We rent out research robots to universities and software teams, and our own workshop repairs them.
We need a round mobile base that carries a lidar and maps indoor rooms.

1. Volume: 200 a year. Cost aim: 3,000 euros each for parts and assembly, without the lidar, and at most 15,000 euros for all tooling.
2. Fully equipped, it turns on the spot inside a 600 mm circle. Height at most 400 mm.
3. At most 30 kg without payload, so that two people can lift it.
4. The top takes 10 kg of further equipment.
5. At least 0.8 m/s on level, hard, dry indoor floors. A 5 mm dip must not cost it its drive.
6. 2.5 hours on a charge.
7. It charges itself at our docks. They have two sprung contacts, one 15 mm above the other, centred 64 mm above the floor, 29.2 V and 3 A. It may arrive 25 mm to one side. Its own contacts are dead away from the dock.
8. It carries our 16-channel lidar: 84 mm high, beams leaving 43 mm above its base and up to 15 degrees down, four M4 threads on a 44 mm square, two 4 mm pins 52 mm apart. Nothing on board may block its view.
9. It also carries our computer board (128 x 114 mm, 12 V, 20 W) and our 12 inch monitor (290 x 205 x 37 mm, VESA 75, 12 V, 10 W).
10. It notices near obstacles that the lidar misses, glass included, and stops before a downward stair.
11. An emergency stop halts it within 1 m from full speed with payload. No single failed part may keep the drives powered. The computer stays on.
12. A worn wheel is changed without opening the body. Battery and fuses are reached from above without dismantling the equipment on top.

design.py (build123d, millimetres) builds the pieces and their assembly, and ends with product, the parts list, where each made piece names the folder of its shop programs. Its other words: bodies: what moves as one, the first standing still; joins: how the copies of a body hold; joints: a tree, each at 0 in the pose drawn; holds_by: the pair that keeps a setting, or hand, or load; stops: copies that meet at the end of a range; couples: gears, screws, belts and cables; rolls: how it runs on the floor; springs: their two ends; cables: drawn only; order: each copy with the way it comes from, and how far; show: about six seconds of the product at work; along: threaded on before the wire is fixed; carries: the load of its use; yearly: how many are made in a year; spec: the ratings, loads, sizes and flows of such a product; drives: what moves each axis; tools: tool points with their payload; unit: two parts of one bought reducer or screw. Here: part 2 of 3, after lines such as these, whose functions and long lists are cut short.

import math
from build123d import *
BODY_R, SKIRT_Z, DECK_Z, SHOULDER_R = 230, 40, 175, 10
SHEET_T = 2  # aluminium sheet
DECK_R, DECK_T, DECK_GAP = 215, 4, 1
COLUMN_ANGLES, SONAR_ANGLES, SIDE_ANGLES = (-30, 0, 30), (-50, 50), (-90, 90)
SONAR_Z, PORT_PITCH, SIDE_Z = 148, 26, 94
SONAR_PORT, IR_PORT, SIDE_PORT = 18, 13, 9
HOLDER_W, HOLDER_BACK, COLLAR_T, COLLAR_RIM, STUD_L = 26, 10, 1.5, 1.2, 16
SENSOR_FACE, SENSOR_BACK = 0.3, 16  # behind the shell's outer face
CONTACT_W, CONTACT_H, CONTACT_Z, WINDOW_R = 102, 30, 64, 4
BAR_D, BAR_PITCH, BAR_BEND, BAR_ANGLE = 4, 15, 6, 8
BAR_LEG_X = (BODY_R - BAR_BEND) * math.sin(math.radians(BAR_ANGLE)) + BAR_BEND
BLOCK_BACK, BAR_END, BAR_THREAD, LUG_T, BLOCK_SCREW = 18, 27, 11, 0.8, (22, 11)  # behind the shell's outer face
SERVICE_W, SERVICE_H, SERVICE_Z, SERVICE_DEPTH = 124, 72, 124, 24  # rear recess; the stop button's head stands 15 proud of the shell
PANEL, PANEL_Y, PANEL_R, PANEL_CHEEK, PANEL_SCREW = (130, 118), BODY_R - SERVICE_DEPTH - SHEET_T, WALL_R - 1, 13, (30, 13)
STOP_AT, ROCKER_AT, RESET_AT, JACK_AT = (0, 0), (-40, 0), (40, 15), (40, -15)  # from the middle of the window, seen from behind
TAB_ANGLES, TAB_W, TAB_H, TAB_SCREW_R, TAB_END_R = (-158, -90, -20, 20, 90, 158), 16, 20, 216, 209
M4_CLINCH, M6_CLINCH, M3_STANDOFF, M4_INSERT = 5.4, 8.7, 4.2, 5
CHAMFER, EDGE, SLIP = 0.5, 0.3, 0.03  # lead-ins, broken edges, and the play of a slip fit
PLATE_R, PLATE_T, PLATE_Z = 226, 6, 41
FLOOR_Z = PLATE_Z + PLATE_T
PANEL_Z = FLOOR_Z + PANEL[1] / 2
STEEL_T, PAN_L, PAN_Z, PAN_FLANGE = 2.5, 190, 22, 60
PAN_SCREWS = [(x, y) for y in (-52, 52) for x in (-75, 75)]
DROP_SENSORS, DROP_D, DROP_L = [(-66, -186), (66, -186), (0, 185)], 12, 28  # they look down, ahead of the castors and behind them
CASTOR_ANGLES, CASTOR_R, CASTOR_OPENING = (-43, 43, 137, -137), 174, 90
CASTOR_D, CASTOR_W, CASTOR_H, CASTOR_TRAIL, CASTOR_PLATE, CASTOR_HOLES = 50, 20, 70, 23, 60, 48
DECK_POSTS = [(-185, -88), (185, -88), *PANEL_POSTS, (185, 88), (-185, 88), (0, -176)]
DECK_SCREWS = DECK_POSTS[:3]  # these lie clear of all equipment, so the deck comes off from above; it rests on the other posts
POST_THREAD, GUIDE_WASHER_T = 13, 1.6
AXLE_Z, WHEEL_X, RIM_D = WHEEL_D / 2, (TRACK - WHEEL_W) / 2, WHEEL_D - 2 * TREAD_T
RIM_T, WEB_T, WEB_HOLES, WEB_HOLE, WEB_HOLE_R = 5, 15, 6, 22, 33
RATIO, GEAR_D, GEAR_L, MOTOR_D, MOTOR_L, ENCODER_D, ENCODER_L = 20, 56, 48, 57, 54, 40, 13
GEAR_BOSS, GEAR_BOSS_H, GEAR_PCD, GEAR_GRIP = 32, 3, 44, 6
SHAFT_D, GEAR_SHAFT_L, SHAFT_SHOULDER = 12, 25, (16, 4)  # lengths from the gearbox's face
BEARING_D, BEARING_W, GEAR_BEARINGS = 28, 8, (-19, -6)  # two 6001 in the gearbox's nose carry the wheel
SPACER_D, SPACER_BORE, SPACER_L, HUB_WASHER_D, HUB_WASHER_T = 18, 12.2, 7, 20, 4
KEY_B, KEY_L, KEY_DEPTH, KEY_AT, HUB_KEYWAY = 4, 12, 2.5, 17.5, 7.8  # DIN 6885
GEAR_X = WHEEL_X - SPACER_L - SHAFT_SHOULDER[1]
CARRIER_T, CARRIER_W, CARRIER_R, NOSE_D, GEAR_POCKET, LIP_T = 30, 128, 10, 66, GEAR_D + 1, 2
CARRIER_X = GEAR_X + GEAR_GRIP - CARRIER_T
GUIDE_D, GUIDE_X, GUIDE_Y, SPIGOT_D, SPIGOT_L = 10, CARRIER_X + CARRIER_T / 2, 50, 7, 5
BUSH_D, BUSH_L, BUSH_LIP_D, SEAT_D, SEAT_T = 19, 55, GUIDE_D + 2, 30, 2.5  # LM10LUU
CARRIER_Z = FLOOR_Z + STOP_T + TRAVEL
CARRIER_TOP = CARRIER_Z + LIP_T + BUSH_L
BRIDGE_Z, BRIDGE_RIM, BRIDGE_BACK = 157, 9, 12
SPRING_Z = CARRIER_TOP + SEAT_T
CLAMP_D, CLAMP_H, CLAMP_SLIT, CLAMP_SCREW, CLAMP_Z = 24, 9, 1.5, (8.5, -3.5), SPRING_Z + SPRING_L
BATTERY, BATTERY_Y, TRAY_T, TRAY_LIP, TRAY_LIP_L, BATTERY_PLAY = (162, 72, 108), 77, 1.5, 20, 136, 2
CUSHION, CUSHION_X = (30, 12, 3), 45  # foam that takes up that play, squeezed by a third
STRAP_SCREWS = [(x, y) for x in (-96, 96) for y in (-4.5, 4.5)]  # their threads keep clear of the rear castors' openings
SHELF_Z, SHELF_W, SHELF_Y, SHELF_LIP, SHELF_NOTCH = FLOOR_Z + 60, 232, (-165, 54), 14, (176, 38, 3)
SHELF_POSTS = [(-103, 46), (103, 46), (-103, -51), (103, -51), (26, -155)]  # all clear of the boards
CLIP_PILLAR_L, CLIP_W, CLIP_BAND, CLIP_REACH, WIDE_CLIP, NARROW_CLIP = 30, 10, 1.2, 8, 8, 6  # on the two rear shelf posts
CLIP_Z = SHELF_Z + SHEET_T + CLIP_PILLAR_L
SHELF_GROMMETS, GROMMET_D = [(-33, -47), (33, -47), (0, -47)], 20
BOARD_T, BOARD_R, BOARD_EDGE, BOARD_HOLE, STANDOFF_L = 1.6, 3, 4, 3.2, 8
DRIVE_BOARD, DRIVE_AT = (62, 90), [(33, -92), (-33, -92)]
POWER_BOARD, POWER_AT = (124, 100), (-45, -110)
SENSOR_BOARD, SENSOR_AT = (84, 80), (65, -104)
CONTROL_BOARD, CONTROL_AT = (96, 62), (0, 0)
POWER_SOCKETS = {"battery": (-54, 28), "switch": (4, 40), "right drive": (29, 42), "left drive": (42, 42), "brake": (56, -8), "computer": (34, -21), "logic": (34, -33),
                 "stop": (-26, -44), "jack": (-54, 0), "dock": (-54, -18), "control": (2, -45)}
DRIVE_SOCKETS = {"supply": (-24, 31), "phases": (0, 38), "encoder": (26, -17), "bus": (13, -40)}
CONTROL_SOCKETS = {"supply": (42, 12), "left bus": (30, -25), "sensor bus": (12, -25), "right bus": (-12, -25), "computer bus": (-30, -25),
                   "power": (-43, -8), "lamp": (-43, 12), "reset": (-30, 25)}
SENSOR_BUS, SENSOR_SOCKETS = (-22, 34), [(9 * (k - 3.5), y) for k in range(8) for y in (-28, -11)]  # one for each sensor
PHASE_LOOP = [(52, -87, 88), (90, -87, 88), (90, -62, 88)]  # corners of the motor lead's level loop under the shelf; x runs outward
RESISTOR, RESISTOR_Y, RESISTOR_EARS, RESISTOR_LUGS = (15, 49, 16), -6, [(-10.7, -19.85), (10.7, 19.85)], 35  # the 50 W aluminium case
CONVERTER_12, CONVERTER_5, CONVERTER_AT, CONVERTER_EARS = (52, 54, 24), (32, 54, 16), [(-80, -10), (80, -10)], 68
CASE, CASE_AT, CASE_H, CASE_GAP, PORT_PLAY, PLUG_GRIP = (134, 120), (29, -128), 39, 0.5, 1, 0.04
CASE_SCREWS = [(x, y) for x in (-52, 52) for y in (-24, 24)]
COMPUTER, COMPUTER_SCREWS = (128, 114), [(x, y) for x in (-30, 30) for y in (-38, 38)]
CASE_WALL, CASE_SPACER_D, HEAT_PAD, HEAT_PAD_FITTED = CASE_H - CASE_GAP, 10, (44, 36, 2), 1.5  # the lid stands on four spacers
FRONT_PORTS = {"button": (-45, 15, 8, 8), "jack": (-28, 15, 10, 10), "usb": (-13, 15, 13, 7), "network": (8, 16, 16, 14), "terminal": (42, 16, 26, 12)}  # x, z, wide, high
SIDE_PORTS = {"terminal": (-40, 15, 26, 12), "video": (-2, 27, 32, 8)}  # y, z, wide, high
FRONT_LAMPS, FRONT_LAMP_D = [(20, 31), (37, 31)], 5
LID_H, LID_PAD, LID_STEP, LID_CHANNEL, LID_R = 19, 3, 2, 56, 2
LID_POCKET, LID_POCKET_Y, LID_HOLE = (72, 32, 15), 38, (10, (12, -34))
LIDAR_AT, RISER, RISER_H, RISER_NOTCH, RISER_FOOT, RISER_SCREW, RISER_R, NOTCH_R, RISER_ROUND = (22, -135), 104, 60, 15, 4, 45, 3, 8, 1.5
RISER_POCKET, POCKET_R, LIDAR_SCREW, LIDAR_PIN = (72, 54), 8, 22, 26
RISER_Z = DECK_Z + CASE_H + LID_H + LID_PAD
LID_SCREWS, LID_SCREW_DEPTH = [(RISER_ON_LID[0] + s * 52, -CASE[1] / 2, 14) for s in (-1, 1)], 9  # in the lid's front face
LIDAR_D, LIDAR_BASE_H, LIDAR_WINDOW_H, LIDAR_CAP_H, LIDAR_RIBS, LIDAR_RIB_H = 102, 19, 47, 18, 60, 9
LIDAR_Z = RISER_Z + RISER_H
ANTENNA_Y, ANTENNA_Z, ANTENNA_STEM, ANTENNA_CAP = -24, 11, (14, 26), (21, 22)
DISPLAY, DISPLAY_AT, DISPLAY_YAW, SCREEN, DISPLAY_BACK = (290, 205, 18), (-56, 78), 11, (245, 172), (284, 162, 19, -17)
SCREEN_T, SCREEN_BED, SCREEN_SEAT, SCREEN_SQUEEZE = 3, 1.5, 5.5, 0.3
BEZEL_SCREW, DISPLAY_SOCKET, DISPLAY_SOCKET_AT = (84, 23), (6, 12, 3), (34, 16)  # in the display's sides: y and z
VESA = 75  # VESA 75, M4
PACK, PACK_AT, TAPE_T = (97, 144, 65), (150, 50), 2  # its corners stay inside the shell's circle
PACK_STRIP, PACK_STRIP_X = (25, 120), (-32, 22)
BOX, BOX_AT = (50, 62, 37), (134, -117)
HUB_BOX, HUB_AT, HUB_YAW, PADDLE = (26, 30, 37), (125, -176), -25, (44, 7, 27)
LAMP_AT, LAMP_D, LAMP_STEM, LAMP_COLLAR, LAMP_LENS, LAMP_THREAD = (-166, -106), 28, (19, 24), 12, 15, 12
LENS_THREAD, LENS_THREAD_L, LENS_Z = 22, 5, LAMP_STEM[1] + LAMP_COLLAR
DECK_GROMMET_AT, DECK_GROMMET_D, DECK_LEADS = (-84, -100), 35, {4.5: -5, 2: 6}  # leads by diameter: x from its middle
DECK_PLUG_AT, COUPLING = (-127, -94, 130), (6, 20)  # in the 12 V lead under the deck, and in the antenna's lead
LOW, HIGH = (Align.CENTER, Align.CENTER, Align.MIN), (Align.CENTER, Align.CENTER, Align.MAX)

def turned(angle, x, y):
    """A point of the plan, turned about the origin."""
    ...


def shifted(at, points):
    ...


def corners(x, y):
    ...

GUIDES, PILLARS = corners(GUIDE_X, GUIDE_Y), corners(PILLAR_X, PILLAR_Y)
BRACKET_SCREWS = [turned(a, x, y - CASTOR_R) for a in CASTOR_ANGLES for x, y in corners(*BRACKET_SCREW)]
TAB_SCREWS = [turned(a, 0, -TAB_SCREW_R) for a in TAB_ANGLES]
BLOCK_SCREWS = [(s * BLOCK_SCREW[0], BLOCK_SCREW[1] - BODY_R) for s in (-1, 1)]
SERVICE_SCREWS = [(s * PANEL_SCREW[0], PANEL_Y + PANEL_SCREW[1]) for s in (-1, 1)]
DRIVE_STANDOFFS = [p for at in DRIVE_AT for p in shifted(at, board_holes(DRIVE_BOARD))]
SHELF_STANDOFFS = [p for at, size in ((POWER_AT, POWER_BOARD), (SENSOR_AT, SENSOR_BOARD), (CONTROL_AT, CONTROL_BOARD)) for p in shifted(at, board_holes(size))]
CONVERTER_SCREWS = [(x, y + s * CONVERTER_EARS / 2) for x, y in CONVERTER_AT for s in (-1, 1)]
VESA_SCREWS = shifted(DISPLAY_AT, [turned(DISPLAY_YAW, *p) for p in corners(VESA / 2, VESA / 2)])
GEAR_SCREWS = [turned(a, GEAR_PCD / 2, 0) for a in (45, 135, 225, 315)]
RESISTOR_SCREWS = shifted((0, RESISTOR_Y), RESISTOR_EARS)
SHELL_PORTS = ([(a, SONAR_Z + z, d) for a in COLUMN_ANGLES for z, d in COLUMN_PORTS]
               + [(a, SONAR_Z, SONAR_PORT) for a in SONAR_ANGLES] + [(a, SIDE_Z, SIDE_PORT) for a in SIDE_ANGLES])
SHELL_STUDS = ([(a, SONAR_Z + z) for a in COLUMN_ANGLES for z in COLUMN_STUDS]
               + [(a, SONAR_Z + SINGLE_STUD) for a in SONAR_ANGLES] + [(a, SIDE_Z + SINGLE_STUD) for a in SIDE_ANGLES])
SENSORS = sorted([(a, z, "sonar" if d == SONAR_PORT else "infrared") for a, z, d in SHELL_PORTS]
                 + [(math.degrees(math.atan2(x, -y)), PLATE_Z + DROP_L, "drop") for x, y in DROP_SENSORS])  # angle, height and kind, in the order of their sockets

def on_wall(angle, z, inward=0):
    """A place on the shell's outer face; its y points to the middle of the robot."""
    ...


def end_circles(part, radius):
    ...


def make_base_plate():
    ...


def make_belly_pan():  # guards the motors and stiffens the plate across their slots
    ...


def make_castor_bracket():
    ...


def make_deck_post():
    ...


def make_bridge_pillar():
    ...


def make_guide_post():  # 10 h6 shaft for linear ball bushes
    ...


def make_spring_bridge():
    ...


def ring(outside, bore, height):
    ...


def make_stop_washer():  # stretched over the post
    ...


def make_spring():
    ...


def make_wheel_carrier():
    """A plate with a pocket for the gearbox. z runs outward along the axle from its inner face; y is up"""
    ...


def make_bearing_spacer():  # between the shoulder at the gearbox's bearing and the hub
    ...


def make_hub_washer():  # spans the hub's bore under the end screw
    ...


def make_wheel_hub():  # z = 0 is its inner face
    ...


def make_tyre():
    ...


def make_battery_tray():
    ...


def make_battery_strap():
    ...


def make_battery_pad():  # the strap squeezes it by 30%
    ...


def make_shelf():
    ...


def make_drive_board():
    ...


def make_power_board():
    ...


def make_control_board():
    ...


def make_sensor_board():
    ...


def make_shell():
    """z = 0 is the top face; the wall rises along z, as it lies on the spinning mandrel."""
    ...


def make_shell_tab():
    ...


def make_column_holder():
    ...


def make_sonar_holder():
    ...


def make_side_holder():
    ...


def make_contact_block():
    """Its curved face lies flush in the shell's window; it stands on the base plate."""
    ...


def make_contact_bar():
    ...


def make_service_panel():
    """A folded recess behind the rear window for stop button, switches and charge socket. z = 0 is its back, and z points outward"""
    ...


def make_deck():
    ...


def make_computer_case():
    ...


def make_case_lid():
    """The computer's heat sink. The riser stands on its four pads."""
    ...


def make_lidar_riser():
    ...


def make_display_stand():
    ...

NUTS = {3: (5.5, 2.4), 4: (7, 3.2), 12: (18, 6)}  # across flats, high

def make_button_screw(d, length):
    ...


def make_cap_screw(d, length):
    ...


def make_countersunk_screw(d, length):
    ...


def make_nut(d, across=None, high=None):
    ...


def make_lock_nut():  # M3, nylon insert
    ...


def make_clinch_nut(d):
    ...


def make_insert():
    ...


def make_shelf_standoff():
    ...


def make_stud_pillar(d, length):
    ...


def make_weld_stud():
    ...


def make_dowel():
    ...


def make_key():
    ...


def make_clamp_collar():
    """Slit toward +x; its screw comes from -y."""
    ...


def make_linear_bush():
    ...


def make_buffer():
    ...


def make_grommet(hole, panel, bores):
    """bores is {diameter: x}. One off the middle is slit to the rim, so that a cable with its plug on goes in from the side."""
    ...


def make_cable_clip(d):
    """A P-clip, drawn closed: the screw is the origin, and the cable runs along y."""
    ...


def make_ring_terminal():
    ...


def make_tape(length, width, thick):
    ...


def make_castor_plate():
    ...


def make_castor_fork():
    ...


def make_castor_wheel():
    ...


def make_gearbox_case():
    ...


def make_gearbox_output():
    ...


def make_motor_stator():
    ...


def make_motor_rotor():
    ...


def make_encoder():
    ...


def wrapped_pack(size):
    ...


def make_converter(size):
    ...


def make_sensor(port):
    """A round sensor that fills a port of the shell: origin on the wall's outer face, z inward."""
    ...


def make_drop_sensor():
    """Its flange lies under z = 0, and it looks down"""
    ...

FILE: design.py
def make_brake_resistor():
    wide, long, high = RESISTOR
    with BuildPart() as resistor:
        Box(*RESISTOR, align=LOW)
        with Locations((0, 0, high)), GridLocations(3, 0, 4, 1):
            Box(1.4, long, 2, align=HIGH, mode=Mode.SUBTRACT)  # fins
        with Locations(*RESISTOR_EARS):
            Box(8, 9, 2, align=LOW)
            Hole(BOARD_HOLE / 2)
        with Locations((0, 0, high / 2)):  # solder lugs
            Cylinder(1.2, 2 * RESISTOR_LUGS, rotation=(90, 0, 0))
    return resistor.part


def make_stop_body():
    with BuildPart() as body:
        Cylinder(14.75, 11, align=LOW)
        fillet(body.edges().group_by(Axis.Z)[-1], 1.2)
        Cylinder(11, 13, align=HIGH)
        with Locations((0, 0, 11)):
            Cylinder(9.2, 12, mode=Mode.SUBTRACT)
    return body.part


def make_stop_head():
    with BuildPart() as head:
        with Locations((0, 0, 39)):
            Cylinder(15, 19, align=HIGH)
        fillet(head.edges().group_by(Axis.Z)[-1], 9.5)
        fillet(head.edges().group_by(Axis.Z)[0], 1.5)
        with Locations((0, 0, 10.2)):
            Cylinder(9, 26, align=LOW)
    return head.part


def make_stop_nut():
    with BuildPart() as nut:
        with Locations((0, 0, -SHEET_T - 3)):
            Cylinder(14.5, 6)
            with PolarLocations(14.5, 12):
                Cylinder(1.45, 6, mode=Mode.SUBTRACT)
        Hole(11)
    return nut.part


def make_stop_contacts():
    with BuildPart() as contacts:
        with Locations((0, 0, -13)):
            Box(29.5, 29.5, 6, align=HIGH)
        fillet(contacts.edges().filter_by(Axis.Z), 2)
        with Locations((0, 0, -19)), GridLocations(10, 0, 2, 1):
            Box(9.7, 38, 28, align=HIGH)
        with Locations((0, 0, -47)), GridLocations(10, 28, 2, 2):
            Cylinder(3.25, 3, mode=Mode.SUBTRACT)  # terminal screws
    return contacts.part


def make_reset_button():
    with BuildPart() as body:
        Cylinder(9, 2, align=LOW)
        chamfer(body.edges().sort_by(Axis.Z)[-1], 0.8)
        Cylinder(6, 2.3, align=LOW)
        Cylinder(8, 15, align=HIGH)
        Cylinder(7, 26, align=HIGH)
        with Locations((0, 0, -26)), GridLocations(4, 0, 3, 1):
            Box(0.5, 2.8, 7, align=HIGH)
    return body.part


def make_switch_body():
    with BuildPart() as body:
        Cylinder(13, 2.2, align=LOW)
        fillet(body.edges().group_by(Axis.Z)[-1], 1.1)
        Cylinder(11.35, 17, align=HIGH)
        with BuildSketch(Plane.XZ):  # sprung wings that grip behind the panel
            Polygon((10, -2), (10, -16), (11.15, -16), (12.25, -2.9), (11.5, -2), align=None)
            mirror(about=Plane.YZ)
        extrude(amount=2.5, both=True)
        Sphere(9.8, mode=Mode.SUBTRACT)
        with Locations((0, 0, -16.5)), GridLocations(0, 7, 1, 2):
            Box(6.3, 0.8, 8.5, align=HIGH)
    return body.part


def make_switch_rocker():
    with BuildPart() as rocker:
        with Locations(Rot(10, 0, 0)):
            Sphere(9.6)
            with Locations((0, 0, -4.8)):
                Box(20, 20, 10, align=HIGH, mode=Mode.SUBTRACT)
            for side, align in ((1, Align.MIN), (-1, Align.MAX)):
                with Locations(Location((0, 0, 2), (side * 10, 0, 0))):
                    Box(30, 30, 20, align=(Align.CENTER, align, Align.MIN), mode=Mode.SUBTRACT)
    return rocker.part


def make_charge_socket():  # for a 5.5 x 2.5 barrel plug
    with BuildPart() as socket:
        Cylinder(6, 14, align=HIGH)
        Cylinder(6.9, 2, align=LOW)
        with Locations((0, 0, 2)):
            Hole(3.15, 10)
        with Locations((0, 0, -8)):
            Cylinder(1.2, 9, align=LOW)
        with Locations((0, 0, -14)), GridLocations(0, 4, 1, 3):
            Box(2.2, 0.4, 4.5, align=HIGH)
    return socket.part


# Computer: origin as its case's

def make_computer():
    with BuildPart() as computer:
        with Locations((0, 0, STANDOFF_L)):
            Box(*COMPUTER, BOARD_T, align=LOW)
            Box(*HEAT_PAD[:2], CASE_H - LID_STEP - HEAT_PAD_FITTED - STANDOFF_L, align=LOW)  # processor under its heat spreader
            with Locations((5, 40, 0)):
                Box(36, 22, 6, align=LOW)  # drive
        for x, z, wide, high in FRONT_PORTS.values():
            with Locations((x, -COMPUTER[1] / 2, STANDOFF_L)):
                Box(wide, 12, z + high / 2 - STANDOFF_L, align=(Align.CENTER, Align.MIN, Align.MIN))
        for x, z in FRONT_LAMPS:  # status lamps on their stands
            with Locations((x, -COMPUTER[1] / 2, STANDOFF_L)):
                Box(6, 6, z + 3 - STANDOFF_L, align=(Align.CENTER, Align.MIN, Align.MIN))
        for y, z, wide, high in SIDE_PORTS.values():
            with Locations((-COMPUTER[0] / 2, y, STANDOFF_L)):
                Box(7, wide, z + high / 2 - STANDOFF_L, align=(Align.MIN, Align.CENTER, Align.MIN))
        for plane, ports in ((Plane.XZ.offset(COMPUTER[1] / 2), FRONT_PORTS), (Plane.YZ.offset(-COMPUTER[0] / 2), SIDE_PORTS)):
            with BuildSketch(plane):  # the sockets' mouths
                for across, z, wide, high in ports.values():
                    with Locations((across, z)):
                        Rectangle(wide - 2, high - 2)
            extrude(amount=5, both=True, mode=Mode.SUBTRACT)
        for d, points in ((CASE_SPACER_D + 1, CASE_SCREWS), (BOARD_HOLE, COMPUTER_SCREWS)):
            with Locations(*points):
                Hole(d / 2)
    return computer.part


def make_thermal_pad():  # the lid squeezes it by 25%
    with BuildPart() as pad:
        Box(*HEAT_PAD, align=LOW)
    return pad.part


def make_plug(port, length, screws=0):
    """What sits in one of the computer's sockets: origin in the socket's mouth, z outward."""
    wide, high = port[2:]
    with BuildPart() as plug:
        Box(wide - 2 + PLUG_GRIP, high - 2, 5, align=HIGH)
        with BuildSketch():
            RectangleRounded(wide - 0.6, high - 0.6, 1 if screws else high / 2 - 0.5)
        extrude(amount=length)
        if screws:
            with Locations((0, 0, length)), GridLocations(5, 0, screws, 1):
                Box(3, 3.5, 8, mode=Mode.SUBTRACT)  # wire ways
    return plug.part


# Lidar: origin in the middle of its underside

def make_lidar_base():
    with BuildPart() as base:
        Cylinder(LIDAR_D / 2, LIDAR_BASE_H, align=LOW)
        with Locations((0, 0, 9)):
            Cylinder(LIDAR_D / 2 - 4, LIDAR_BASE_H, align=LOW, mode=Mode.SUBTRACT)
            Cylinder(8, 11, align=LOW)
            Cylinder(6, 58, align=LOW)  # fixed shaft
        with Locations(*corners(LIDAR_SCREW, LIDAR_SCREW)):
            Cylinder(2, 7.5, align=LOW, mode=Mode.SUBTRACT)
        with GridLocations(2 * LIDAR_PIN, 0, 2, 1):
            Cylinder(2.02, 5, align=LOW, mode=Mode.SUBTRACT)
        with Locations((0, LIDAR_D / 2 + 4, 9)):  # cable outlet
            Cylinder(6, 14, rotation=(90, 0, 0))
    return base.part


def make_lidar_stator():
    with BuildPart() as stator:
        Cylinder(19, 8, align=LOW)
        with PolarLocations(16, 12):
            Box(8, 3, 16, mode=Mode.SUBTRACT)
        Hole(8)
    return stator.part


def make_lidar_head():
    with BuildPart() as head:
        with Locations((0, 0, 10)):  # magnet bell
            Cylinder(23, 11, align=LOW)
            Cylinder(19.5, 11, align=LOW, mode=Mode.SUBTRACT)
        with Locations((0, 0, 21)):
            Cylinder(45, 3, align=LOW)
            Cylinder(14, 44, align=LOW)
            with Locations((0, -25, 0)):  # lens block
                Box(60, 16, 36, align=LOW)
            with Locations((-20, 18, 0), (20, 18, 0)):  # emitter and receiver arrays
                Box(14, 6, 40, align=LOW)
            with Locations((0, 37, 0)):  # balance weight
                Box(34, 6, 36, align=LOW)
        with Locations(*[Plane.XZ.shift_origin((x, 0, 43)).offset(33) for x in (-15, 15)]):
            Hole(11, 6)
        Hole(10.53)
    return head.part


def make_lidar_window():
    return ring(LIDAR_D - 1, LIDAR_D - 6, LIDAR_WINDOW_H)


def make_lidar_cap():
    with BuildPart() as cap:
        Cylinder(LIDAR_D / 2, LIDAR_CAP_H, align=LOW)
        with Locations((0, 0, LIDAR_CAP_H)):
            Cylinder(LIDAR_D / 2 + 1, LIDAR_RIB_H, align=HIGH)
        chamfer(cap.edges().sort_by(Axis.Z)[-1], 1.5)
        with Locations((0, 0, LIDAR_CAP_H)):
            with PolarLocations(LIDAR_D / 2 + 1, LIDAR_RIBS):
                Box(5, 2.2, LIDAR_RIB_H, align=HIGH, mode=Mode.SUBTRACT)
            Cylinder(LIDAR_D / 2 - 3, 1, align=HIGH, mode=Mode.SUBTRACT)
        Cylinder(LIDAR_D / 2 - 4, LIDAR_CAP_H - 5, align=LOW, mode=Mode.SUBTRACT)
    return cap.part


def make_lidar_top():
    with BuildPart() as top:
        Cylinder(LIDAR_D / 2 - 3.1, 1, align=LOW)
    return top.part


# Other deck equipment

def make_display_case():
    back_l, back_w, back_h, back_y = DISPLAY_BACK
    with BuildPart() as case:
        with Locations((0, back_y, 0)):
            Box(back_l, back_w, back_h, align=LOW)
        with Locations((0, 0, back_h)):
            Box(*DISPLAY, align=LOW)
        fillet(case.edges().filter_by(Axis.Z), 2)
        with Locations((0, 0, back_h + DISPLAY[2])):
            Box(*[side + 2 * SCREEN_BED for side in SCREEN], SCREEN_SEAT, align=HIGH, mode=Mode.SUBTRACT)
        with Locations((0, back_y, 9)), GridLocations(back_l, 5, 2, 18):
            Box(4, 2.5, 12, mode=Mode.SUBTRACT)  # vents
        with Locations(*[Plane((x, y, BEZEL_SCREW[1]), z_dir=(x, 0, 0)) for x, y in corners(DISPLAY[0] / 2, BEZEL_SCREW[0])]):  # the bezel's sunk screws
            Cylinder(3.2, 1, align=HIGH, mode=Mode.SUBTRACT)
            Cylinder(2.7, 1, align=HIGH)
            Box(3, 0.8, 1, align=HIGH, mode=Mode.SUBTRACT)
            Box(0.8, 3, 1, align=HIGH, mode=Mode.SUBTRACT)
        with Locations((-back_l / 2, *DISPLAY_SOCKET_AT)):
            Box(*DISPLAY_SOCKET, align=(Align.MIN, Align.CENTER, Align.CENTER), mode=Mode.SUBTRACT)
        with GridLocations(VESA, VESA, 2, 2):
            Cylinder(2, 8, align=LOW, mode=Mode.SUBTRACT)
    return case.part


def make_display_socket():
    with BuildPart() as socket:
        Box(*DISPLAY_SOCKET, align=(Align.MIN, Align.CENTER, Align.CENTER))
        Box(DISPLAY_SOCKET[0], DISPLAY_SOCKET[1] - 2, 1, mode=Mode.SUBTRACT)
    return socket.part


def make_display_gasket():
    with BuildPart() as gasket:
        Box(*[side + 2 * SCREEN_BED for side in SCREEN], SCREEN_BED + SCREEN_T, align=LOW)
        Box(*[side - 10 for side in SCREEN], SCREEN_SEAT, align=LOW, mode=Mode.SUBTRACT)
        with Locations((0, 0, SCREEN_BED + SCREEN_SQUEEZE)):
            Box(*[side - 2 * SCREEN_SQUEEZE for side in SCREEN], SCREEN_T, align=LOW, mode=Mode.SUBTRACT)
    return gasket.part


def make_display_screen():
    with BuildPart() as screen:
        Box(*SCREEN, SCREEN_T, align=LOW)
    return screen.part


def plastic_box(size):
    with BuildPart() as box:
        Box(*size, align=LOW)
        fillet(box.edges(), 2)
    return box.part


def make_usb_hub():
    with BuildPart() as hub:
        add(plastic_box(HUB_BOX))
        with Locations((HUB_BOX[0] / 2, 0, HUB_BOX[2] - 15)):  # USB A socket
            Box(22, 4.5, 12, mode=Mode.SUBTRACT)
    return hub.part


def make_radio_adapter():
    with BuildPart() as adapter:
        Box(*PADDLE, align=(Align.MIN, Align.CENTER, Align.CENTER))
        fillet(adapter.edges(), 1.5)
        Box(11, 4.5 + PLUG_GRIP, 12, align=(Align.MAX, Align.CENTER, Align.CENTER))  # USB A plug
    return adapter.part


def make_antenna_stem():
    with BuildPart() as stem:
        Cylinder(ANTENNA_STEM[0] / 2, ANTENNA_STEM[1], align=LOW)
        with Locations((0, 0, ANTENNA_STEM[1])):
            Cylinder(ANTENNA_CAP[0] / 2 - 1, 12, align=HIGH)
            with PolarLocations(ANTENNA_CAP[0] / 2 - 1, 8):
                Cylinder(1.5, 12, align=HIGH, mode=Mode.SUBTRACT)  # grip
        Cylinder(4, 12, align=HIGH)
    return stem.part


def make_antenna_cap():
    with BuildPart() as cap:
        Cylinder(ANTENNA_CAP[0] / 2, ANTENNA_CAP[1], align=LOW)
        fillet(cap.edges().sort_by(Axis.Z)[-1], 6)
    return cap.part


def make_antenna_coupling():
    with BuildPart() as coupling:
        Cylinder(COUPLING[0] / 2, COUPLING[1])
        chamfer(coupling.edges().filter_by(GeomType.CIRCLE), 1)
    return coupling.part


def make_lamp_body():
    with BuildPart() as body:
        Cylinder(LAMP_STEM[0] / 2, LAMP_STEM[1], align=LOW)
        with Locations((0, 0, LAMP_STEM[1])):
            Cylinder(LAMP_D / 2 - 1, LAMP_COLLAR, align=LOW)
        chamfer(end_circles(body, LAMP_D / 2 - 1).sort_by(Axis.Z)[0], 3)
        Cylinder(LAMP_THREAD / 2, 13, align=HIGH)
        with Locations((0, 0, LENS_Z)):  # the lens screws on round the LED
            Cylinder(LENS_THREAD / 2, LENS_THREAD_L, align=LOW)
            Cylinder(2.5, LENS_THREAD_L + 4, align=LOW)
    return body.part


def make_lamp_lens():
    with BuildPart() as lens:
        Cylinder(LAMP_D / 2, LAMP_LENS, align=LOW)
        fillet(lens.edges().sort_by(Axis.Z)[-1], 5)
        Cylinder(LENS_THREAD / 2, LAMP_LENS - 3, align=LOW, mode=Mode.SUBTRACT)
    return lens.part


def make_splice_body(ways):
    """A lever connector; the wires enter along -y."""
    with BuildPart() as body:
        Box(5 * ways + 2, 28, 14)
        fillet(body.edges().filter_by(Axis.X), 3)
        with Locations((0, 5, 7)), GridLocations(5, 0, ways, 1):
            Box(3.6, 18, 6, mode=Mode.SUBTRACT)
        with Locations((0, 14, -2)), GridLocations(5, 0, ways, 1):
            Cylinder(2, 20, rotation=(90, 0, 0), mode=Mode.SUBTRACT)
    return body.part


def make_splice_lever():
    with BuildPart() as lever:
        Box(3.6, 17, 4, align=LOW)
        fillet(lever.edges().filter_by(Axis.X).group_by(Axis.Z)[-1], 1.5)
    return lever.part


def make_ferrite():
    with BuildPart() as ferrite:
        Cylinder(6.5, 22)
        fillet(ferrite.edges().filter_by(GeomType.CIRCLE), 3)
        Hole(2.1)
    return ferrite.part


def make_line_plug():
    with BuildPart() as plug:
        Box(12, 9, 24)
        with Locations((0, 5, 0)):
            Box(4, 3, 14)  # latch
    return plug.part


# Places

FLIP, INWARD, OUTWARD = Rot(180, 0, 0), Rot(-90, 0, 0), Rot(90, 0, 0)
MODULES = [Rot(0, 0, a) * Pos(0, 0, AXLE_Z) for a in (0, 180)]  # left (+x), right
CASTORS = [Rot(0, 0, a) * Pos(0, -CASTOR_R, CASTOR_H) for a in CASTOR_ANGLES]
DISPLAY_PLACE = Pos(*DISPLAY_AT, DECK_Z) * Rot(0, 0, DISPLAY_YAW)
SCREEN_PLACE = DISPLAY_PLACE * Pos(0, 0, PLATE_T + DISPLAY_BACK[2] + DISPLAY[2] - SCREEN_SEAT)
PACK_PLACE = Pos(*PACK_AT, DECK_Z) * Rot(0, 0, DISPLAY_YAW)
HUB_PLACE = Pos(*HUB_AT, DECK_Z) * Rot(0, 0, HUB_YAW)
CASE_PLACE, LIDAR_PLACE, CONTACT_PLACE = Pos(*CASE_AT, DECK_Z), Pos(*LIDAR_AT, LIDAR_Z), on_wall(0, CONTACT_Z)
ANTENNA_PLACE = Pos(LIDAR_AT[0] + RISER / 2, LIDAR_AT[1] + ANTENNA_Y, RISER_Z + ANTENNA_Z) * Rot(0, 90, 0)
WIDE_SPLICE = Pos(-119, -140, 213) * Rot(0, 0, -35) * Rot(70, 0, 0) * Rot(0, 0, 20)
NARROW_SPLICE = Pos(-82, -122, 234) * Rot(0, 0, -35) * Rot(70, 0, 0) * Rot(0, 0, 145) * Rot(0, -70, 0)
FERRITE_PLACE, LINE_PLUG_PLACE = Pos(-226, 102, 138), Pos(-232, 60, 108) * Rot(25, 0, 0)
DECK_PLUG_PLACE, COUPLING_PLACE = Pos(*DECK_PLUG_AT) * Rot(90, 0, 0), Pos(LIDAR_AT[0] - 24, LIDAR_AT[1], RISER_Z + ANTENNA_Z) * Rot(90, 0, 0)
CLAMPS = [Pos(x, y, CLAMP_Z) * Rot(0, 0, 180 * (y > 0)) for x, y in GUIDES]  # their screws face away from the axle
BAR_LEGS, LUG_Y = corners(BAR_LEG_X, BAR_PITCH / 2), BLOCK_BACK + NUTS[4][1]  # the first and third carry a lug between two nuts


def on_axle(x):
    """Places on both axles, with z outward and x up."""
    return [m * Plane((x, 0, 0), x_dir=(0, 0, 1), z_dir=(1, 0, 0)).location for m in MODULES]


def at(points, z, turn=Location()):
    return [Pos(x, y, z) * turn for x, y in points]


def by_battery(angle, along, across, z):
    """On the inside of a tray lip or strap leg, with z toward the battery."""
    return Pos(0, BATTERY_Y, FLOOR_Z + z) * Rot(0, 0, angle) * Pos(along, across / 2 + BATTERY_PLAY, 0) * OUTWARD


def on_panel(place):
    return on_wall(180, SERVICE_Z + place[1], SERVICE_DEPTH) * Pos(place[0], 0, 0) * OUTWARD


def in_front_port(name):
    return CASE_PLACE * Pos(FRONT_PORTS[name][0], -COMPUTER[1] / 2, FRONT_PORTS[name][1]) * OUTWARD


def in_side_port(name):
    return CASE_PLACE * Pos(-COMPUTER[0] / 2, *SIDE_PORTS[name][:2]) * Rot(0, 0, -90) * OUTWARD


def copies(piece, places):
    return [place * piece for place in places]


if __name__ == "__main__":
    m3x6, m4x8, m4x12, m4x16 = make_button_screw(3, 6), make_button_screw(4, 8), make_button_screw(4, 12), make_button_screw(4, 16)
    m5x12, m4_cap, m4_clinch, terminal_plug = make_button_screw(5, 12), make_cap_screw(4, 12), make_clinch_nut(4), make_plug(FRONT_PORTS["terminal"], 9, 4)
    castor_holes = [c * Pos(x, y, 0) for c in CASTORS for x, y in corners(CASTOR_HOLES / 2, CASTOR_HOLES / 2)]
    assembly = Compound(children=[
        Pos(0, 0, PLATE_Z) * make_base_plate(),  # Base plate-1
        Pos(0, 0, PLATE_Z) * FLIP * make_belly_pan(),  # Belly pan-1
        *copies(m4x8, at(PAN_SCREWS, PLATE_Z - STEEL_T, FLIP)),  # Pan screw
        *copies(make_castor_bracket(), [c * Pos(0, 0, FLOOR_Z - CASTOR_H) for c in CASTORS]),  # Castor bracket
        *copies(make_clinch_nut(6), [h * Pos(0, 0, STEEL_T) for h in castor_holes]),  # Castor nut
        *copies(make_castor_plate(), CASTORS),  # Castor plate
        *copies(make_castor_fork(), CASTORS),  # Castor fork
        *copies(make_castor_wheel(), CASTORS),  # Castor wheel
        *copies(make_button_screw(6, 10), [h * Pos(0, 0, -2) * FLIP for h in castor_holes]),  # Castor screw
        *copies(m4x8, at(BRACKET_SCREWS, FLOOR_Z + STEEL_T)),  # Bracket screw
        *copies(make_drop_sensor(), at(DROP_SENSORS, PLATE_Z)),  # Drop sensor
        *copies(make_nut(DROP_D, 14, 4), at(DROP_SENSORS, FLOOR_Z)),  # Drop sensor nut
        Pos(0, RESISTOR_Y, FLOOR_Z) * make_brake_resistor(),  # Brake resistor-1
        *copies(make_button_screw(3, 8), at(RESISTOR_SCREWS, FLOOR_Z + 2)),  # Resistor screw
        *copies(make_guide_post(), at(GUIDES, FLOOR_Z)),  # Guide post
        *copies(make_bridge_pillar(), at(PILLARS, FLOOR_Z)),  # Bridge pillar
        *copies(make_stop_washer(), at(GUIDES, FLOOR_Z)),  # Stop washer
        *copies(ring(SEAT_D, 10.5, SEAT_T), at(GUIDES, CARRIER_TOP)),  # Spring seat
        *copies(make_spring(), at(GUIDES, SPRING_Z)),  # Spring
        *copies(make_clamp_collar(), CLAMPS),  # Spring collar
        *copies(make_cap_screw(3, 10), [c * Pos(*CLAMP_SCREW, CLAMP_H / 2) * OUTWARD for c in CLAMPS]),  # Collar screw
        *copies(make_spring_bridge(), [m * Pos(GUIDE_X, 0, BRIDGE_Z - AXLE_Z) for m in MODULES]),  # Spring bridge
        *copies(make_buffer(), [m * Pos(GUIDE_X, 0, BRIDGE_Z - AXLE_Z) for m in MODULES]),  # Buffer
        *copies(ring(12, 4.3, GUIDE_WASHER_T), at(GUIDES, PLATE_Z, FLIP) + at(GUIDES, BRIDGE_Z + PLATE_T)),  # Guide washer
        *copies(m4x12, at(GUIDES, PLATE_Z - GUIDE_WASHER_T, FLIP) + at(GUIDES, BRIDGE_Z + PLATE_T + GUIDE_WASHER_T)),  # Guide screw
        *copies(make_button_screw(5, 16), at(PILLARS, PLATE_Z, FLIP) + at(PILLARS, BRIDGE_Z + PLATE_T)),  # Pillar screw
        *copies(make_wheel_carrier(), [p * Rot(0, 0, -90) for p in on_axle(CARRIER_X)]),  # Wheel carrier
        *copies(make_linear_bush(), at(GUIDES, CARRIER_Z + LIP_T)),  # Linear bush
        *copies(make_bearing_spacer(), on_axle(WHEEL_X - SPACER_L)),  # Bearing spacer
        *copies(make_key(), [p * Pos(SHAFT_D / 2 - KEY_DEPTH, 0, 0) * Rot(0, 90, 0) for p in on_axle(GEAR_X + KEY_AT)]),  # Key
        *copies(make_wheel_hub(), on_axle(WHEEL_X)),  # Wheel hub
        *copies(make_tyre(), on_axle(WHEEL_X)),  # Tyre
        *copies(make_hub_washer(), on_axle(WHEEL_X + WEB_T)),  # Hub washer
        *copies(m4x16, on_axle(WHEEL_X + WEB_T + HUB_WASHER_T)),  # Hub screw
        *copies(make_gearbox_case(), on_axle(GEAR_X)),  # Gearbox case
        *copies(ring(BEARING_D, SHAFT_D + SLIP, BEARING_W), [p * Pos(0, 0, z) for p in on_axle(GEAR_X) for z in GEAR_BEARINGS]),  # Gearbox bearing
        *copies(make_gearbox_output(), on_axle(GEAR_X)),  # Gearbox output
        *copies(make_motor_stator(), on_axle(GEAR_X)),  # Motor stator
        *copies(make_motor_rotor(), on_axle(GEAR_X)),  # Motor rotor
        *copies(make_encoder(), on_axle(GEAR_X)),  # Encoder
        *copies(m5x12, [p * Pos(x, y, 0) for p in on_axle(GEAR_X + GEAR_GRIP) for x, y in GEAR_SCREWS]),  # Gearbox screw
        Pos(0, BATTERY_Y, FLOOR_Z) * make_battery_tray(),  # Battery tray-1
        Pos(0, BATTERY_Y, FLOOR_Z + TRAY_T) * wrapped_pack(BATTERY),  # Battery-1
        Pos(0, BATTERY_Y, FLOOR_Z + TRAY_T + BATTERY[2]) * make_battery_pad(),  # Battery pad-1
        Pos(0, BATTERY_Y, FLOOR_Z + TRAY_T) * make_battery_strap(),  # Battery strap-1
        *copies(make_tape(*CUSHION), [*[by_battery(a, x, BATTERY[1], TRAY_LIP - 8) for a in (0, 180) for x in (-CUSHION_X, CUSHION_X)],
                                      *[by_battery(a, 0, BATTERY[0], TRAY_LIP) for a in (90, 270)]]),  # Battery cushion
        *copies(make_button_screw(4, 10), at(shifted((0, BATTERY_Y), STRAP_SCREWS), FLOOR_Z + TRAY_T + STEEL_T)),  # Strap screw
        *copies(make_stud_pillar(3, STANDOFF_L), at(DRIVE_STANDOFFS, FLOOR_Z)),  # Board standoff
        *copies(make_drive_board(), at(DRIVE_AT, FLOOR_Z + STANDOFF_L)),  # Drive board
        *copies(m3x6, at(DRIVE_STANDOFFS, FLOOR_Z + STANDOFF_L + BOARD_T)),  # Drive board screw
        *copies(make_shelf_standoff(), at(SHELF_POSTS, FLOOR_Z)),  # Shelf standoff
        *copies(m4x12, at(SHELF_POSTS, PLATE_Z, FLIP)),  # Standoff screw
        Pos(0, 0, SHELF_Z) * make_shelf(),  # Shelf-1
        *copies(m4x8, at(SHELF_POSTS[2:], SHELF_Z + SHEET_T)),  # Shelf screw
        *copies(make_stud_pillar(4, CLIP_PILLAR_L), at(SHELF_POSTS[:2], SHELF_Z + SHEET_T)),  # Clip pillar
        Pos(*SHELF_POSTS[0], CLIP_Z) * Rot(0, 0, 180) * make_cable_clip(WIDE_CLIP),  # Wide clip-1
        Pos(*SHELF_POSTS[1], CLIP_Z) * make_cable_clip(NARROW_CLIP),  # Narrow clip-1
        *copies(m4x8, at(SHELF_POSTS[:2], CLIP_Z + 2 * CLIP_BAND)),  # Clip screw
        *copies(make_grommet(GROMMET_D, SHEET_T, {15: 0}), at(SHELF_GROMMETS, SHELF_Z + SHEET_T)),  # Shelf grommet
        *copies(ring(M3_STANDOFF, 3, STANDOFF_L), at(SHELF_STANDOFFS, SHELF_Z) + at(shifted(CASE_AT, COMPUTER_SCREWS), DECK_Z)),  # Clinch standoff
        Pos(*POWER_AT, SHELF_Z + STANDOFF_L) * make_power_board(),  # Power board-1
        Pos(*SENSOR_AT, SHELF_Z + STANDOFF_L) * make_sensor_board(),  # Sensor board-1
        Pos(*CONTROL_AT, SHELF_Z + STANDOFF_L) * make_control_board(),  # Control board-1
        *copies(m3x6, at(SHELF_STANDOFFS, SHELF_Z + STANDOFF_L + BOARD_T)),  # Board screw
        Pos(*CONVERTER_AT[0], SHELF_Z + SHEET_T) * make_converter(CONVERTER_12),  # Computer converter-1
        Pos(*CONVERTER_AT[1], SHELF_Z + SHEET_T) * make_converter(CONVERTER_5),  # Logic converter-1
        *copies(m4_clinch, at(CONVERTER_SCREWS, SHELF_Z, FLIP)),  # Converter nut
        *copies(m4x8, at(CONVERTER_SCREWS, SHELF_Z + SHEET_T + 2)),  # Converter screw
        on_wall(180, PANEL_Z, BODY_R - PANEL_Y) * OUTWARD * make_service_panel(),  # Service panel-1
        on_panel(STOP_AT) * make_stop_body(),  # Stop button body-1
        on_panel(STOP_AT) * make_stop_head(),  # Stop button head-1
        on_panel(STOP_AT) * make_stop_nut(),  # Stop button nut-1
        on_panel(STOP_AT) * make_stop_contacts(),  # Stop button contacts-1
        on_panel(RESET_AT) * make_reset_button(),  # Reset button-1
        on_panel(RESET_AT) * Pos(0, 0, -SHEET_T) * FLIP * make_nut(16, 18, 3),  # Reset button nut-1
        on_panel(ROCKER_AT) * make_switch_body(),  # Main switch body-1
        on_panel(ROCKER_AT) * make_switch_rocker(),  # Main switch rocker-1
        on_panel(JACK_AT) * make_charge_socket(),  # Charge socket-1
        on_panel(JACK_AT) * Pos(0, 0, -SHEET_T) * FLIP * make_nut(12, 14, 4.3),  # Charge socket nut-1
        *copies(m4_clinch, at(SERVICE_SCREWS, FLOOR_Z + SHEET_T)),  # Panel nut
        *copies(m4x12, at(SERVICE_SCREWS, PLATE_Z, FLIP)),  # Panel screw
        Pos(0, 0, DECK_Z) * Rot(0, 180, 0) * make_shell(),  # Shell-1
        *copies(make_shell_tab(), [on_wall(a, FLOOR_Z, BODY_R - TAB_SCREW_R) for a in TAB_ANGLES]),  # Shell tab
        *copies(m4_clinch, at(TAB_SCREWS, FLOOR_Z + SHEET_T)),  # Tab nut
        *copies(m4x12, at(TAB_SCREWS, PLATE_Z, FLIP)),  # Shell screw
        *copies(make_weld_stud(), [on_wall(a, z, SHEET_T) * INWARD for a, z in SHELL_STUDS]),  # Weld stud

        *copies(make_sensor(SONAR_PORT), [on_wall(a, z) * INWARD for a, z, d in SHELL_PORTS if d == SONAR_PORT]),  # Sonar
        *copies(make_sensor(IR_PORT), [on_wall(a, z) * INWARD for a, z, d in SHELL_PORTS if d == IR_PORT]),  # Infrared sensor
        *copies(make_sensor(SIDE_PORT), [on_wall(a, z) * INWARD for a, z, d in SHELL_PORTS if d == SIDE_PORT]),  # Side sensor
        *copies(make_column_holder(), [on_wall(a, SONAR_Z) for a in COLUMN_ANGLES]),  # Column holder
        *copies(make_sonar_holder(), [on_wall(a, SONAR_Z) for a in SONAR_ANGLES]),  # Sonar holder
        *copies(make_side_holder(), [on_wall(a, SIDE_Z) for a in SIDE_ANGLES]),  # Side holder
        *copies(make_lock_nut(), [on_wall(a, z, HOLDER_BACK) * INWARD for a, z in SHELL_STUDS]),  # Holder nut
        CONTACT_PLACE * make_contact_block(),  # Contact block-1
        *copies(make_insert(), at(BLOCK_SCREWS, FLOOR_Z, FLIP)),  # Insert
        *copies(m4x12, at(BLOCK_SCREWS, PLATE_Z, FLIP)),  # Insert screw
        *copies(make_contact_bar(), [CONTACT_PLACE * Pos(0, 0, s * BAR_PITCH / 2) for s in (-1, 1)]),  # Contact bar
        *copies(make_ring_terminal(), [CONTACT_PLACE * Pos(x, LUG_Y, z) * INWARD * Rot(0, 0, 180 * (x > 0)) for x, z in BAR_LEGS[::2]]),  # Ring terminal
        *copies(make_nut(4), [CONTACT_PLACE * Pos(x, BLOCK_BACK, z) * INWARD for x, z in BAR_LEGS]),  # Bar nut
        *copies(make_nut(4), [CONTACT_PLACE * Pos(x, LUG_Y + LUG_T, z) * INWARD for x, z in BAR_LEGS[::2]]),  # Lug nut
        Pos(0, 0, DECK_Z - DECK_T) * make_deck(),  # Deck-1
        *copies(make_deck_post(), at(DECK_POSTS, FLOOR_Z)),  # Deck post
        *copies(make_countersunk_screw(4, 12), at(DECK_SCREWS, DECK_Z)),  # Deck screw
        *copies(m4x16, at(DECK_POSTS, PLATE_Z, FLIP)),  # Post screw
        Pos(*DECK_GROMMET_AT, DECK_Z) * make_grommet(DECK_GROMMET_D, DECK_T, DECK_LEADS),  # Deck grommet-1
        CASE_PLACE * make_computer_case(),  # Computer case-1
        CASE_PLACE * make_computer(),  # Computer-1
        *copies(m3x6, at(shifted(CASE_AT, COMPUTER_SCREWS), DECK_Z + STANDOFF_L + BOARD_T)),  # Computer screw
        CASE_PLACE * Pos(0, 0, CASE_H - LID_STEP - HEAT_PAD_FITTED) * make_thermal_pad(),  # Thermal pad-1
        *copies(ring(CASE_SPACER_D, 5.3, CASE_H - LID_STEP - SHEET_T), at(shifted(CASE_AT, CASE_SCREWS), DECK_Z + SHEET_T)),  # Case spacer
        CASE_PLACE * Pos(0, 0, CASE_H) * make_case_lid(),  # Case lid-1
        *copies(make_cap_screw(5, 50), at(shifted(CASE_AT, CASE_SCREWS), DECK_Z - DECK_T, FLIP)),  # Case screw
        *copies(m3x6, [CASE_PLACE * Pos(x, y, CASE_H + z) * OUTWARD for x, y, z in LID_SCREWS]),  # Lid screw
        *copies(terminal_plug, [in_front_port("terminal"), in_side_port("terminal")]),  # Terminal plug
        in_front_port("button") * make_plug(FRONT_PORTS["button"], 4),  # Button cap-1
        in_front_port("jack") * make_plug(FRONT_PORTS["jack"], 7),  # Power plug-1
        in_front_port("usb") * make_plug(FRONT_PORTS["usb"], 7),  # USB plug-1
        in_front_port("network") * make_plug(FRONT_PORTS["network"], 10),  # Network plug-1
        in_side_port("video") * make_plug(SIDE_PORTS["video"], 6),  # Video plug-1
        Pos(*LIDAR_AT, RISER_Z) * make_lidar_riser(),  # Lidar riser-1
        *copies(m4_cap, at(shifted(LIDAR_AT, corners(RISER_SCREW, RISER_SCREW)), RISER_Z + RISER_FOOT)),  # Riser screw
        *copies(make_dowel(), at(shifted(LIDAR_AT, [(-LIDAR_PIN, 0), (LIDAR_PIN, 0)]), RISER_Z + RISER_POCKET[1])),  # Lidar pin
        *copies(m4_cap, at(shifted(LIDAR_AT, corners(LIDAR_SCREW, LIDAR_SCREW)), RISER_Z + RISER_POCKET[1], FLIP)),  # Lidar screw
        LIDAR_PLACE * make_lidar_base(),  # Lidar base-1
        LIDAR_PLACE * Pos(0, 0, 11) * make_lidar_stator(),  # Lidar stator-1
        *copies(ring(21, 12, 5), [LIDAR_PLACE * Pos(0, 0, z) for z in (22, 59)]),  # Lidar bearing
        LIDAR_PLACE * make_lidar_head(),  # Lidar head-1
        LIDAR_PLACE * Pos(0, 0, LIDAR_BASE_H) * make_lidar_window(),  # Lidar window-1
        LIDAR_PLACE * Pos(0, 0, LIDAR_BASE_H + LIDAR_WINDOW_H) * make_lidar_cap(),  # Lidar cap-1
        LIDAR_PLACE * Pos(0, 0, LIDAR_BASE_H + LIDAR_WINDOW_H + LIDAR_CAP_H - 1) * make_lidar_top(),  # Lidar top-1
        ANTENNA_PLACE * make_antenna_stem(),  # Antenna stem-1
        ANTENNA_PLACE * Pos(0, 0, ANTENNA_STEM[1]) * make_antenna_cap(),  # Antenna cap-1
        COUPLING_PLACE * make_antenna_coupling(),  # Antenna coupling-1
        DISPLAY_PLACE * make_display_stand(),  # Display stand-1
        DISPLAY_PLACE * Pos(0, 0, PLATE_T) * make_display_case(),  # Display case-1
        DISPLAY_PLACE * Pos(-DISPLAY_BACK[0] / 2, DISPLAY_SOCKET_AT[0], PLATE_T + DISPLAY_SOCKET_AT[1]) * make_display_socket(),  # Display socket-1
        SCREEN_PLACE * make_display_gasket(),  # Display gasket-1
        SCREEN_PLACE * Pos(0, 0, SCREEN_BED) * make_display_screen(),  # Display screen-1
        *copies(m4x16, at(VESA_SCREWS, DECK_Z - DECK_T, FLIP)),  # Display screw
        *copies(make_tape(25, 25, TAPE_T), at(shifted(BOX_AT, [(0, -15), (0, 15)]), DECK_Z) + [HUB_PLACE]),  # Mounting pad
        *copies(make_tape(*PACK_STRIP, TAPE_T), [PACK_PLACE * Pos(x, 0, 0) for x in PACK_STRIP_X]),  # Pack strip
        PACK_PLACE * Pos(0, 0, TAPE_T) * wrapped_pack(PACK),  # Deck battery-1
        Pos(*BOX_AT, DECK_Z + TAPE_T) * plastic_box(BOX),  # Interface box-1
        HUB_PLACE * Pos(0, 0, TAPE_T) * make_usb_hub(),  # USB hub-1
        HUB_PLACE * Pos(HUB_BOX[0] / 2, 0, TAPE_T + HUB_BOX[2] - 15) * make_radio_adapter(),  # Radio adapter-1
        Pos(*LAMP_AT, DECK_Z) * make_lamp_body(),  # Lamp body-1
        Pos(*LAMP_AT, DECK_Z + LENS_Z) * make_lamp_lens(),  # Lamp lens-1
        Pos(*LAMP_AT, DECK_Z - DECK_T) * FLIP * make_nut(12),  # Lamp nut-1
        WIDE_SPLICE * make_splice_body(5),  # Wide splice-1
        NARROW_SPLICE * make_splice_body(2),  # Narrow splice-1
        *copies(make_splice_lever(), [WIDE_SPLICE * Pos(5 * k, 5, 4) for k in range(-2, 3)]),  # Wide splice lever
        *copies(make_splice_lever(), [NARROW_SPLICE * Pos(x, 5, 4) for x in (-2.5, 2.5)]),  # Narrow splice lever
        FERRITE_PLACE * make_ferrite(),  # Ferrite-1
        *copies(make_line_plug(), [LINE_PLUG_PLACE, DECK_PLUG_PLACE]),  # Line plug
    ])


# Cables

BLACK, RED, BLUE, GREY = "black rubber", "#b02830 plastic", "#28348c plastic", "grey rubber"
UPPER_Z, LOWER_Z = SHELF_Z + STANDOFF_L + BOARD_T + 7, FLOOR_Z + STANDOFF_L + BOARD_T + 7  # the mouths of the boards' sockets


def cable(d, finish, *way, bend=None, then=()):
    """A cable along the corners of its way, each rounded as far as bend and its legs allow. then: its end on a moving body."""
    points = [Vector(p) for p in way]
    legs = [b - a for a, b in zip(points, points[1:])]
    halves = [0, *[math.radians(a.get_angle(b)) / 2 for a, b in zip(legs, legs[1:])], 0]
    most = [leg.length / max(math.tan(a) + math.tan(b), 0.01) for leg, a, b in zip(legs, halves, halves[1:])]
    through = [(points[0], legs[0])]
    for k in range(1, len(legs)):
        a, b, cut = legs[k - 1].normalized(), legs[k].normalized(), min(bend or 5 * d, most[k - 1], most[k]) * math.tan(halves[k])
        crown = points[k] + (b - a) * (cut / (2 + 2 * math.cos(halves[k])))
        through += [(points[k] - a * cut, a), *[(crown, a + b)] * (halves[k] > 0.6), (points[k] + b * cut, b)]
    through.append((points[-1], legs[-1]))
    kept = [(p, heading) for k, (p, heading) in enumerate(through) if k == len(through) - 1 or (through[k + 1][0] - p).length > d / 2]
    return {"d": d, "finish": finish, "through": [["frame", [round(v, 1) for v in p], [round(v, 3) for v in heading.normalized()]] for p, heading in kept] + list(then)}


def rise(board_at, socket, z, mouth=UPPER_Z):
    """From a board's socket straight up to z."""
    x, y = shifted(board_at, [socket])[0]
    return [(x, y, mouth), (x, y, z)]


def power(name, z):
    return rise(POWER_AT, POWER_SOCKETS[name], z)


def control(name, z):
    return rise(CONTROL_AT, CONTROL_SOCKETS[name], z)


def leave(place, *points):
    """Points given in a piece's coordinates."""
    return [(place * Pos(*p)).position for p in points]


def coil(centre, radii, tilt, start, climb=0):
    """The corners of loose turns, six to a turn; their plane falls toward the rim by tilt."""
    place = Pos(*centre) * Rot(0, 0, math.degrees(math.atan2(centre[0], -centre[1]))) * Rot(tilt, 0, 0)
    return leave(place, *[(*turned(start + 60 * k, r / math.cos(math.radians(30)), 0), climb * k / 6) for k, r in enumerate(radii)])


def drive_cables(side, board_at, s):
    """Supply and bus come down through the shelf's grommet; the phases reach the sprung motor in a loop that takes up its travel, the encoder's lead in a bow."""
    def socket(name, z):
        return rise(board_at, DRIVE_SOCKETS[name], z, LOWER_Z)
    x, y = SHELF_GROMMETS[s > 0]
    motor_x, loop = GEAR_X - GEAR_L - MOTOR_L, [(s * out, along, z) for out, along, z in PHASE_LOOP]
    return [
        cable(4.5, BLACK, *power(f"{side} drive", 148), (x + 2.5, y + 3, 148), (x + 2.5, y + 3, 92), *socket("supply", 92)[::-1]),
        cable(3, GREY, *control(f"{side} bus", 142), (x - 2, y - 3.5, 142), (x - 2, y - 3.5, 98), *socket("bus", 90)[::-1]),
        cable(5, BLACK, *socket("phases", loop[0][2]), *loop, then=[[f"{side} carrier", [s * (motor_x + 10), -7, AXLE_Z + MOTOR_D / 2 + 3], [0, 1, 0]]]),
        cable(4, GREY, *socket("encoder", 82), (s * 22, -76, 82), (s * 22, -60, 82), then=[[f"{side} carrier", [s * (motor_x - 6), -7, AXLE_Z + ENCODER_D / 2 + 3.5], [0, 1, 0]]])]


def sensor_lead(k, angle, z, kind):
    """From a sensor round the inside of the wall to its own socket; each lead runs at its own height."""
    (x, y), lane, s = shifted(SENSOR_AT, SENSOR_SOCKETS)[k], 134 + 2 * k, math.copysign(1, angle)
    if kind == "drop":
        place = min(DROP_SENSORS, key=lambda p: math.dist(p, turned(angle, 0, -BODY_R)))
        way = [(*place, z), (*place, lane if place[1] < 0 else z + 14)]
    else:
        way = leave(on_wall(angle, z), (0, SENSOR_BACK, 0), (0, SENSOR_BACK + (7 if angle in SIDE_ANGLES else 15), 0))
    if angle in SIDE_ANGLES:  # outside the room that the wheel needs to come off
        way += [(s * 208, -56, z + 16), (s * 196, -102, 126), (s * 120, -160, lane)]
    if abs(angle) > 90:  # past the battery
        way += [(92, 122, 96), (92, 122, lane)]
    else:
        way += [(-14, -163, lane), (x, -163, lane)] if angle < 0 else [(x, -170, lane)]
    return cable(2, BLACK, *way, (x, y, lane), (x, y, UPPER_Z))


def dock_lead(finish, s):
    x, y, z = leave(CONTACT_PLACE, (s * (BAR_LEG_X - 18.5), LUG_Y + 2.6, s * BAR_PITCH / 2))[0]
    pin, top = (POWER_SOCKETS["dock"][0], POWER_SOCKETS["dock"][1] + 1.5 * s), 156 + 2 * s
    return cable(1.8, finish, (x, y, z), (3 * s, y, z), (-8, -192, z + 12), (-48, -176, 90 + 2 * s), (2 * s - 82, -174, 96), (2 * s - 84, -174, top), *rise(POWER_AT, pin, top)[::-1])


def brake_lead(finish, s):
    """Down through the middle grommet to one lug of the brake resistor."""
    (x, y), pin = SHELF_GROMMETS[2], (POWER_SOCKETS["brake"][0], POWER_SOCKETS["brake"][1] + 4 * s)
    lug = (0, RESISTOR_Y + s * (RESISTOR_LUGS - 1))
    return cable(2.2, finish, *rise(POWER_AT, pin, 138 - 2 * s), (x, y + 2 * s, 138 - 2 * s), (x, y + 2 * s, 84), (*lug, 76 + 4 * s), (*lug, FLOOR_Z + RESISTOR[2] / 2 + 1.2))


def antenna_leads():
    """Two pigtails with a coupling between them; the slack lies in the riser's pocket, so they are joined before the riser is set down."""
    stud, (x, y) = ANTENNA_PLACE.position - Vector(12, 0, 0), LIDAR_AT
    front, back = (leave(COUPLING_PLACE, (0, 0, s * COUPLING[1] / 2), (0, 0, s * 28)) for s in (1, -1))
    return [cable(1.5, BLACK, stud, (x + 26, stud.Y, stud.Z), (x + 26, y + 28, stud.Z), *back[::-1]),
            cable(1.5, BLACK, *front, (x - 8, y - 28, stud.Z), (x - 8, y + 18, stud.Z), (x + 12, y + 18, stud.Z),
                  *rise(CASE_AT, LID_HOLE[1], stud.Z - 4, DECK_Z + STANDOFF_L + BOARD_T)[::-1])]


def battery_lead(finish, s):
    x, y = POWER_SOCKETS["battery"]
    return cable(3.5, finish, (3 * s - 68, BATTERY_Y - BATTERY[1] / 2, 149 - 2 * s), (3 * s - 68, 10, 149 - 2 * s), *rise(POWER_AT, (x, y + 3.6 * s), 149 - 2 * s)[::-1])


def clipped(s, d, out, up, end):
    """Through the P-clip on side s, off its middle by out and up, and on to y = end."""
    x, y = SHELF_POSTS[s > 0]
    return [(x + s * (CLIP_REACH + d / 2 + out), along, CLIP_Z + CLIP_BAND + d / 2 + up) for along in (y - 28, end)]


def inside_cables():
    (x12, y12), (x5, y5), top = *CONVERTER_AT, SHELF_Z + SHEET_T
    front, back = y12 - CONVERTER_12[1] / 2, y5 + CONVERTER_5[1] / 2
    return [
        battery_lead(RED, 1), battery_lead(BLACK, -1), dock_lead(RED, -1), dock_lead(BLACK, 1), brake_lead(RED, 1), brake_lead(BLACK, -1),
        cable(6, BLACK, *power("switch", 158), (108, -34, 158), *clipped(1, NARROW_CLIP, 0, 0, 134), *leave(on_panel(ROCKER_AT), (0, 0, -72), (0, 0, -25))),
        cable(3.5, BLACK, *power("stop", 162), (-114, -60, 162), *clipped(-1, WIDE_CLIP, 1.5, 1.5, 100), (-116, 142, 162), *leave(on_panel(STOP_AT), (0, 38, -41), (0, 19, -41))),
        cable(4, BLACK, *power("jack", 141), (-113, -84, 141), *clipped(-1, WIDE_CLIP, -1.9, 0, 126), *leave(on_panel(JACK_AT), (0, 0, -60), (0, 0, -18.5))),
        cable(3, BLACK, *control("reset", 156), (-80, 12, 156), (-104, 0, 140), *clipped(-1, WIDE_CLIP, 1.2, -2, 150), *leave(on_panel(RESET_AT), (0, 0, -54), (0, 0, -33))),
        cable(5, GREY, *power("control", 144), *control("power", 144)[::-1]),
        cable(4, BLACK, *power("computer", 152), (x12 + 12, -76, 152), (x12 + 12, front - 14, top + 19), (x12 + 12, front, top + 19)),
        cable(3, BLACK, *power("logic", 146), (x5 - 10, -72, 146), (x5 - 10, front - 12, top + 12), (x5 - 10, front, top + 12)),
        cable(3, BLACK, (x5 - 10, back, top + 12), (x5 - 10, back + 15, top + 12), (x5 - 10, back + 15, 146), *control("supply", 146)[::-1]),
        cable(3, GREY, *control("sensor bus", 136), *rise(SENSOR_AT, SENSOR_BUS, 136)[::-1]),
        # The lamp's lead, like the other two to the deck, hangs in a loop beside the shelf: the deck lifts 200 mm with all three plugged in
        cable(2.5, BLACK, *control("lamp", 154), (-112, -70, 154), (-152, -84, 150), (-152, -84, 84), (*LAMP_AT, 84), (*LAMP_AT, DECK_Z - 13)),
        cable(4.5, BLACK, (x12 - 20, front, top + 19), (x12 - 20, front - 13, top + 19), *leave(DECK_PLUG_PLACE, (0, 0, -26), (0, 0, -12))),
        *antenna_leads(), *drive_cables("left", DRIVE_AT[0], 1), *drive_cables("right", DRIVE_AT[1], -1),
        *[sensor_lead(k, *sensor) for k, sensor in enumerate(SENSORS)]]
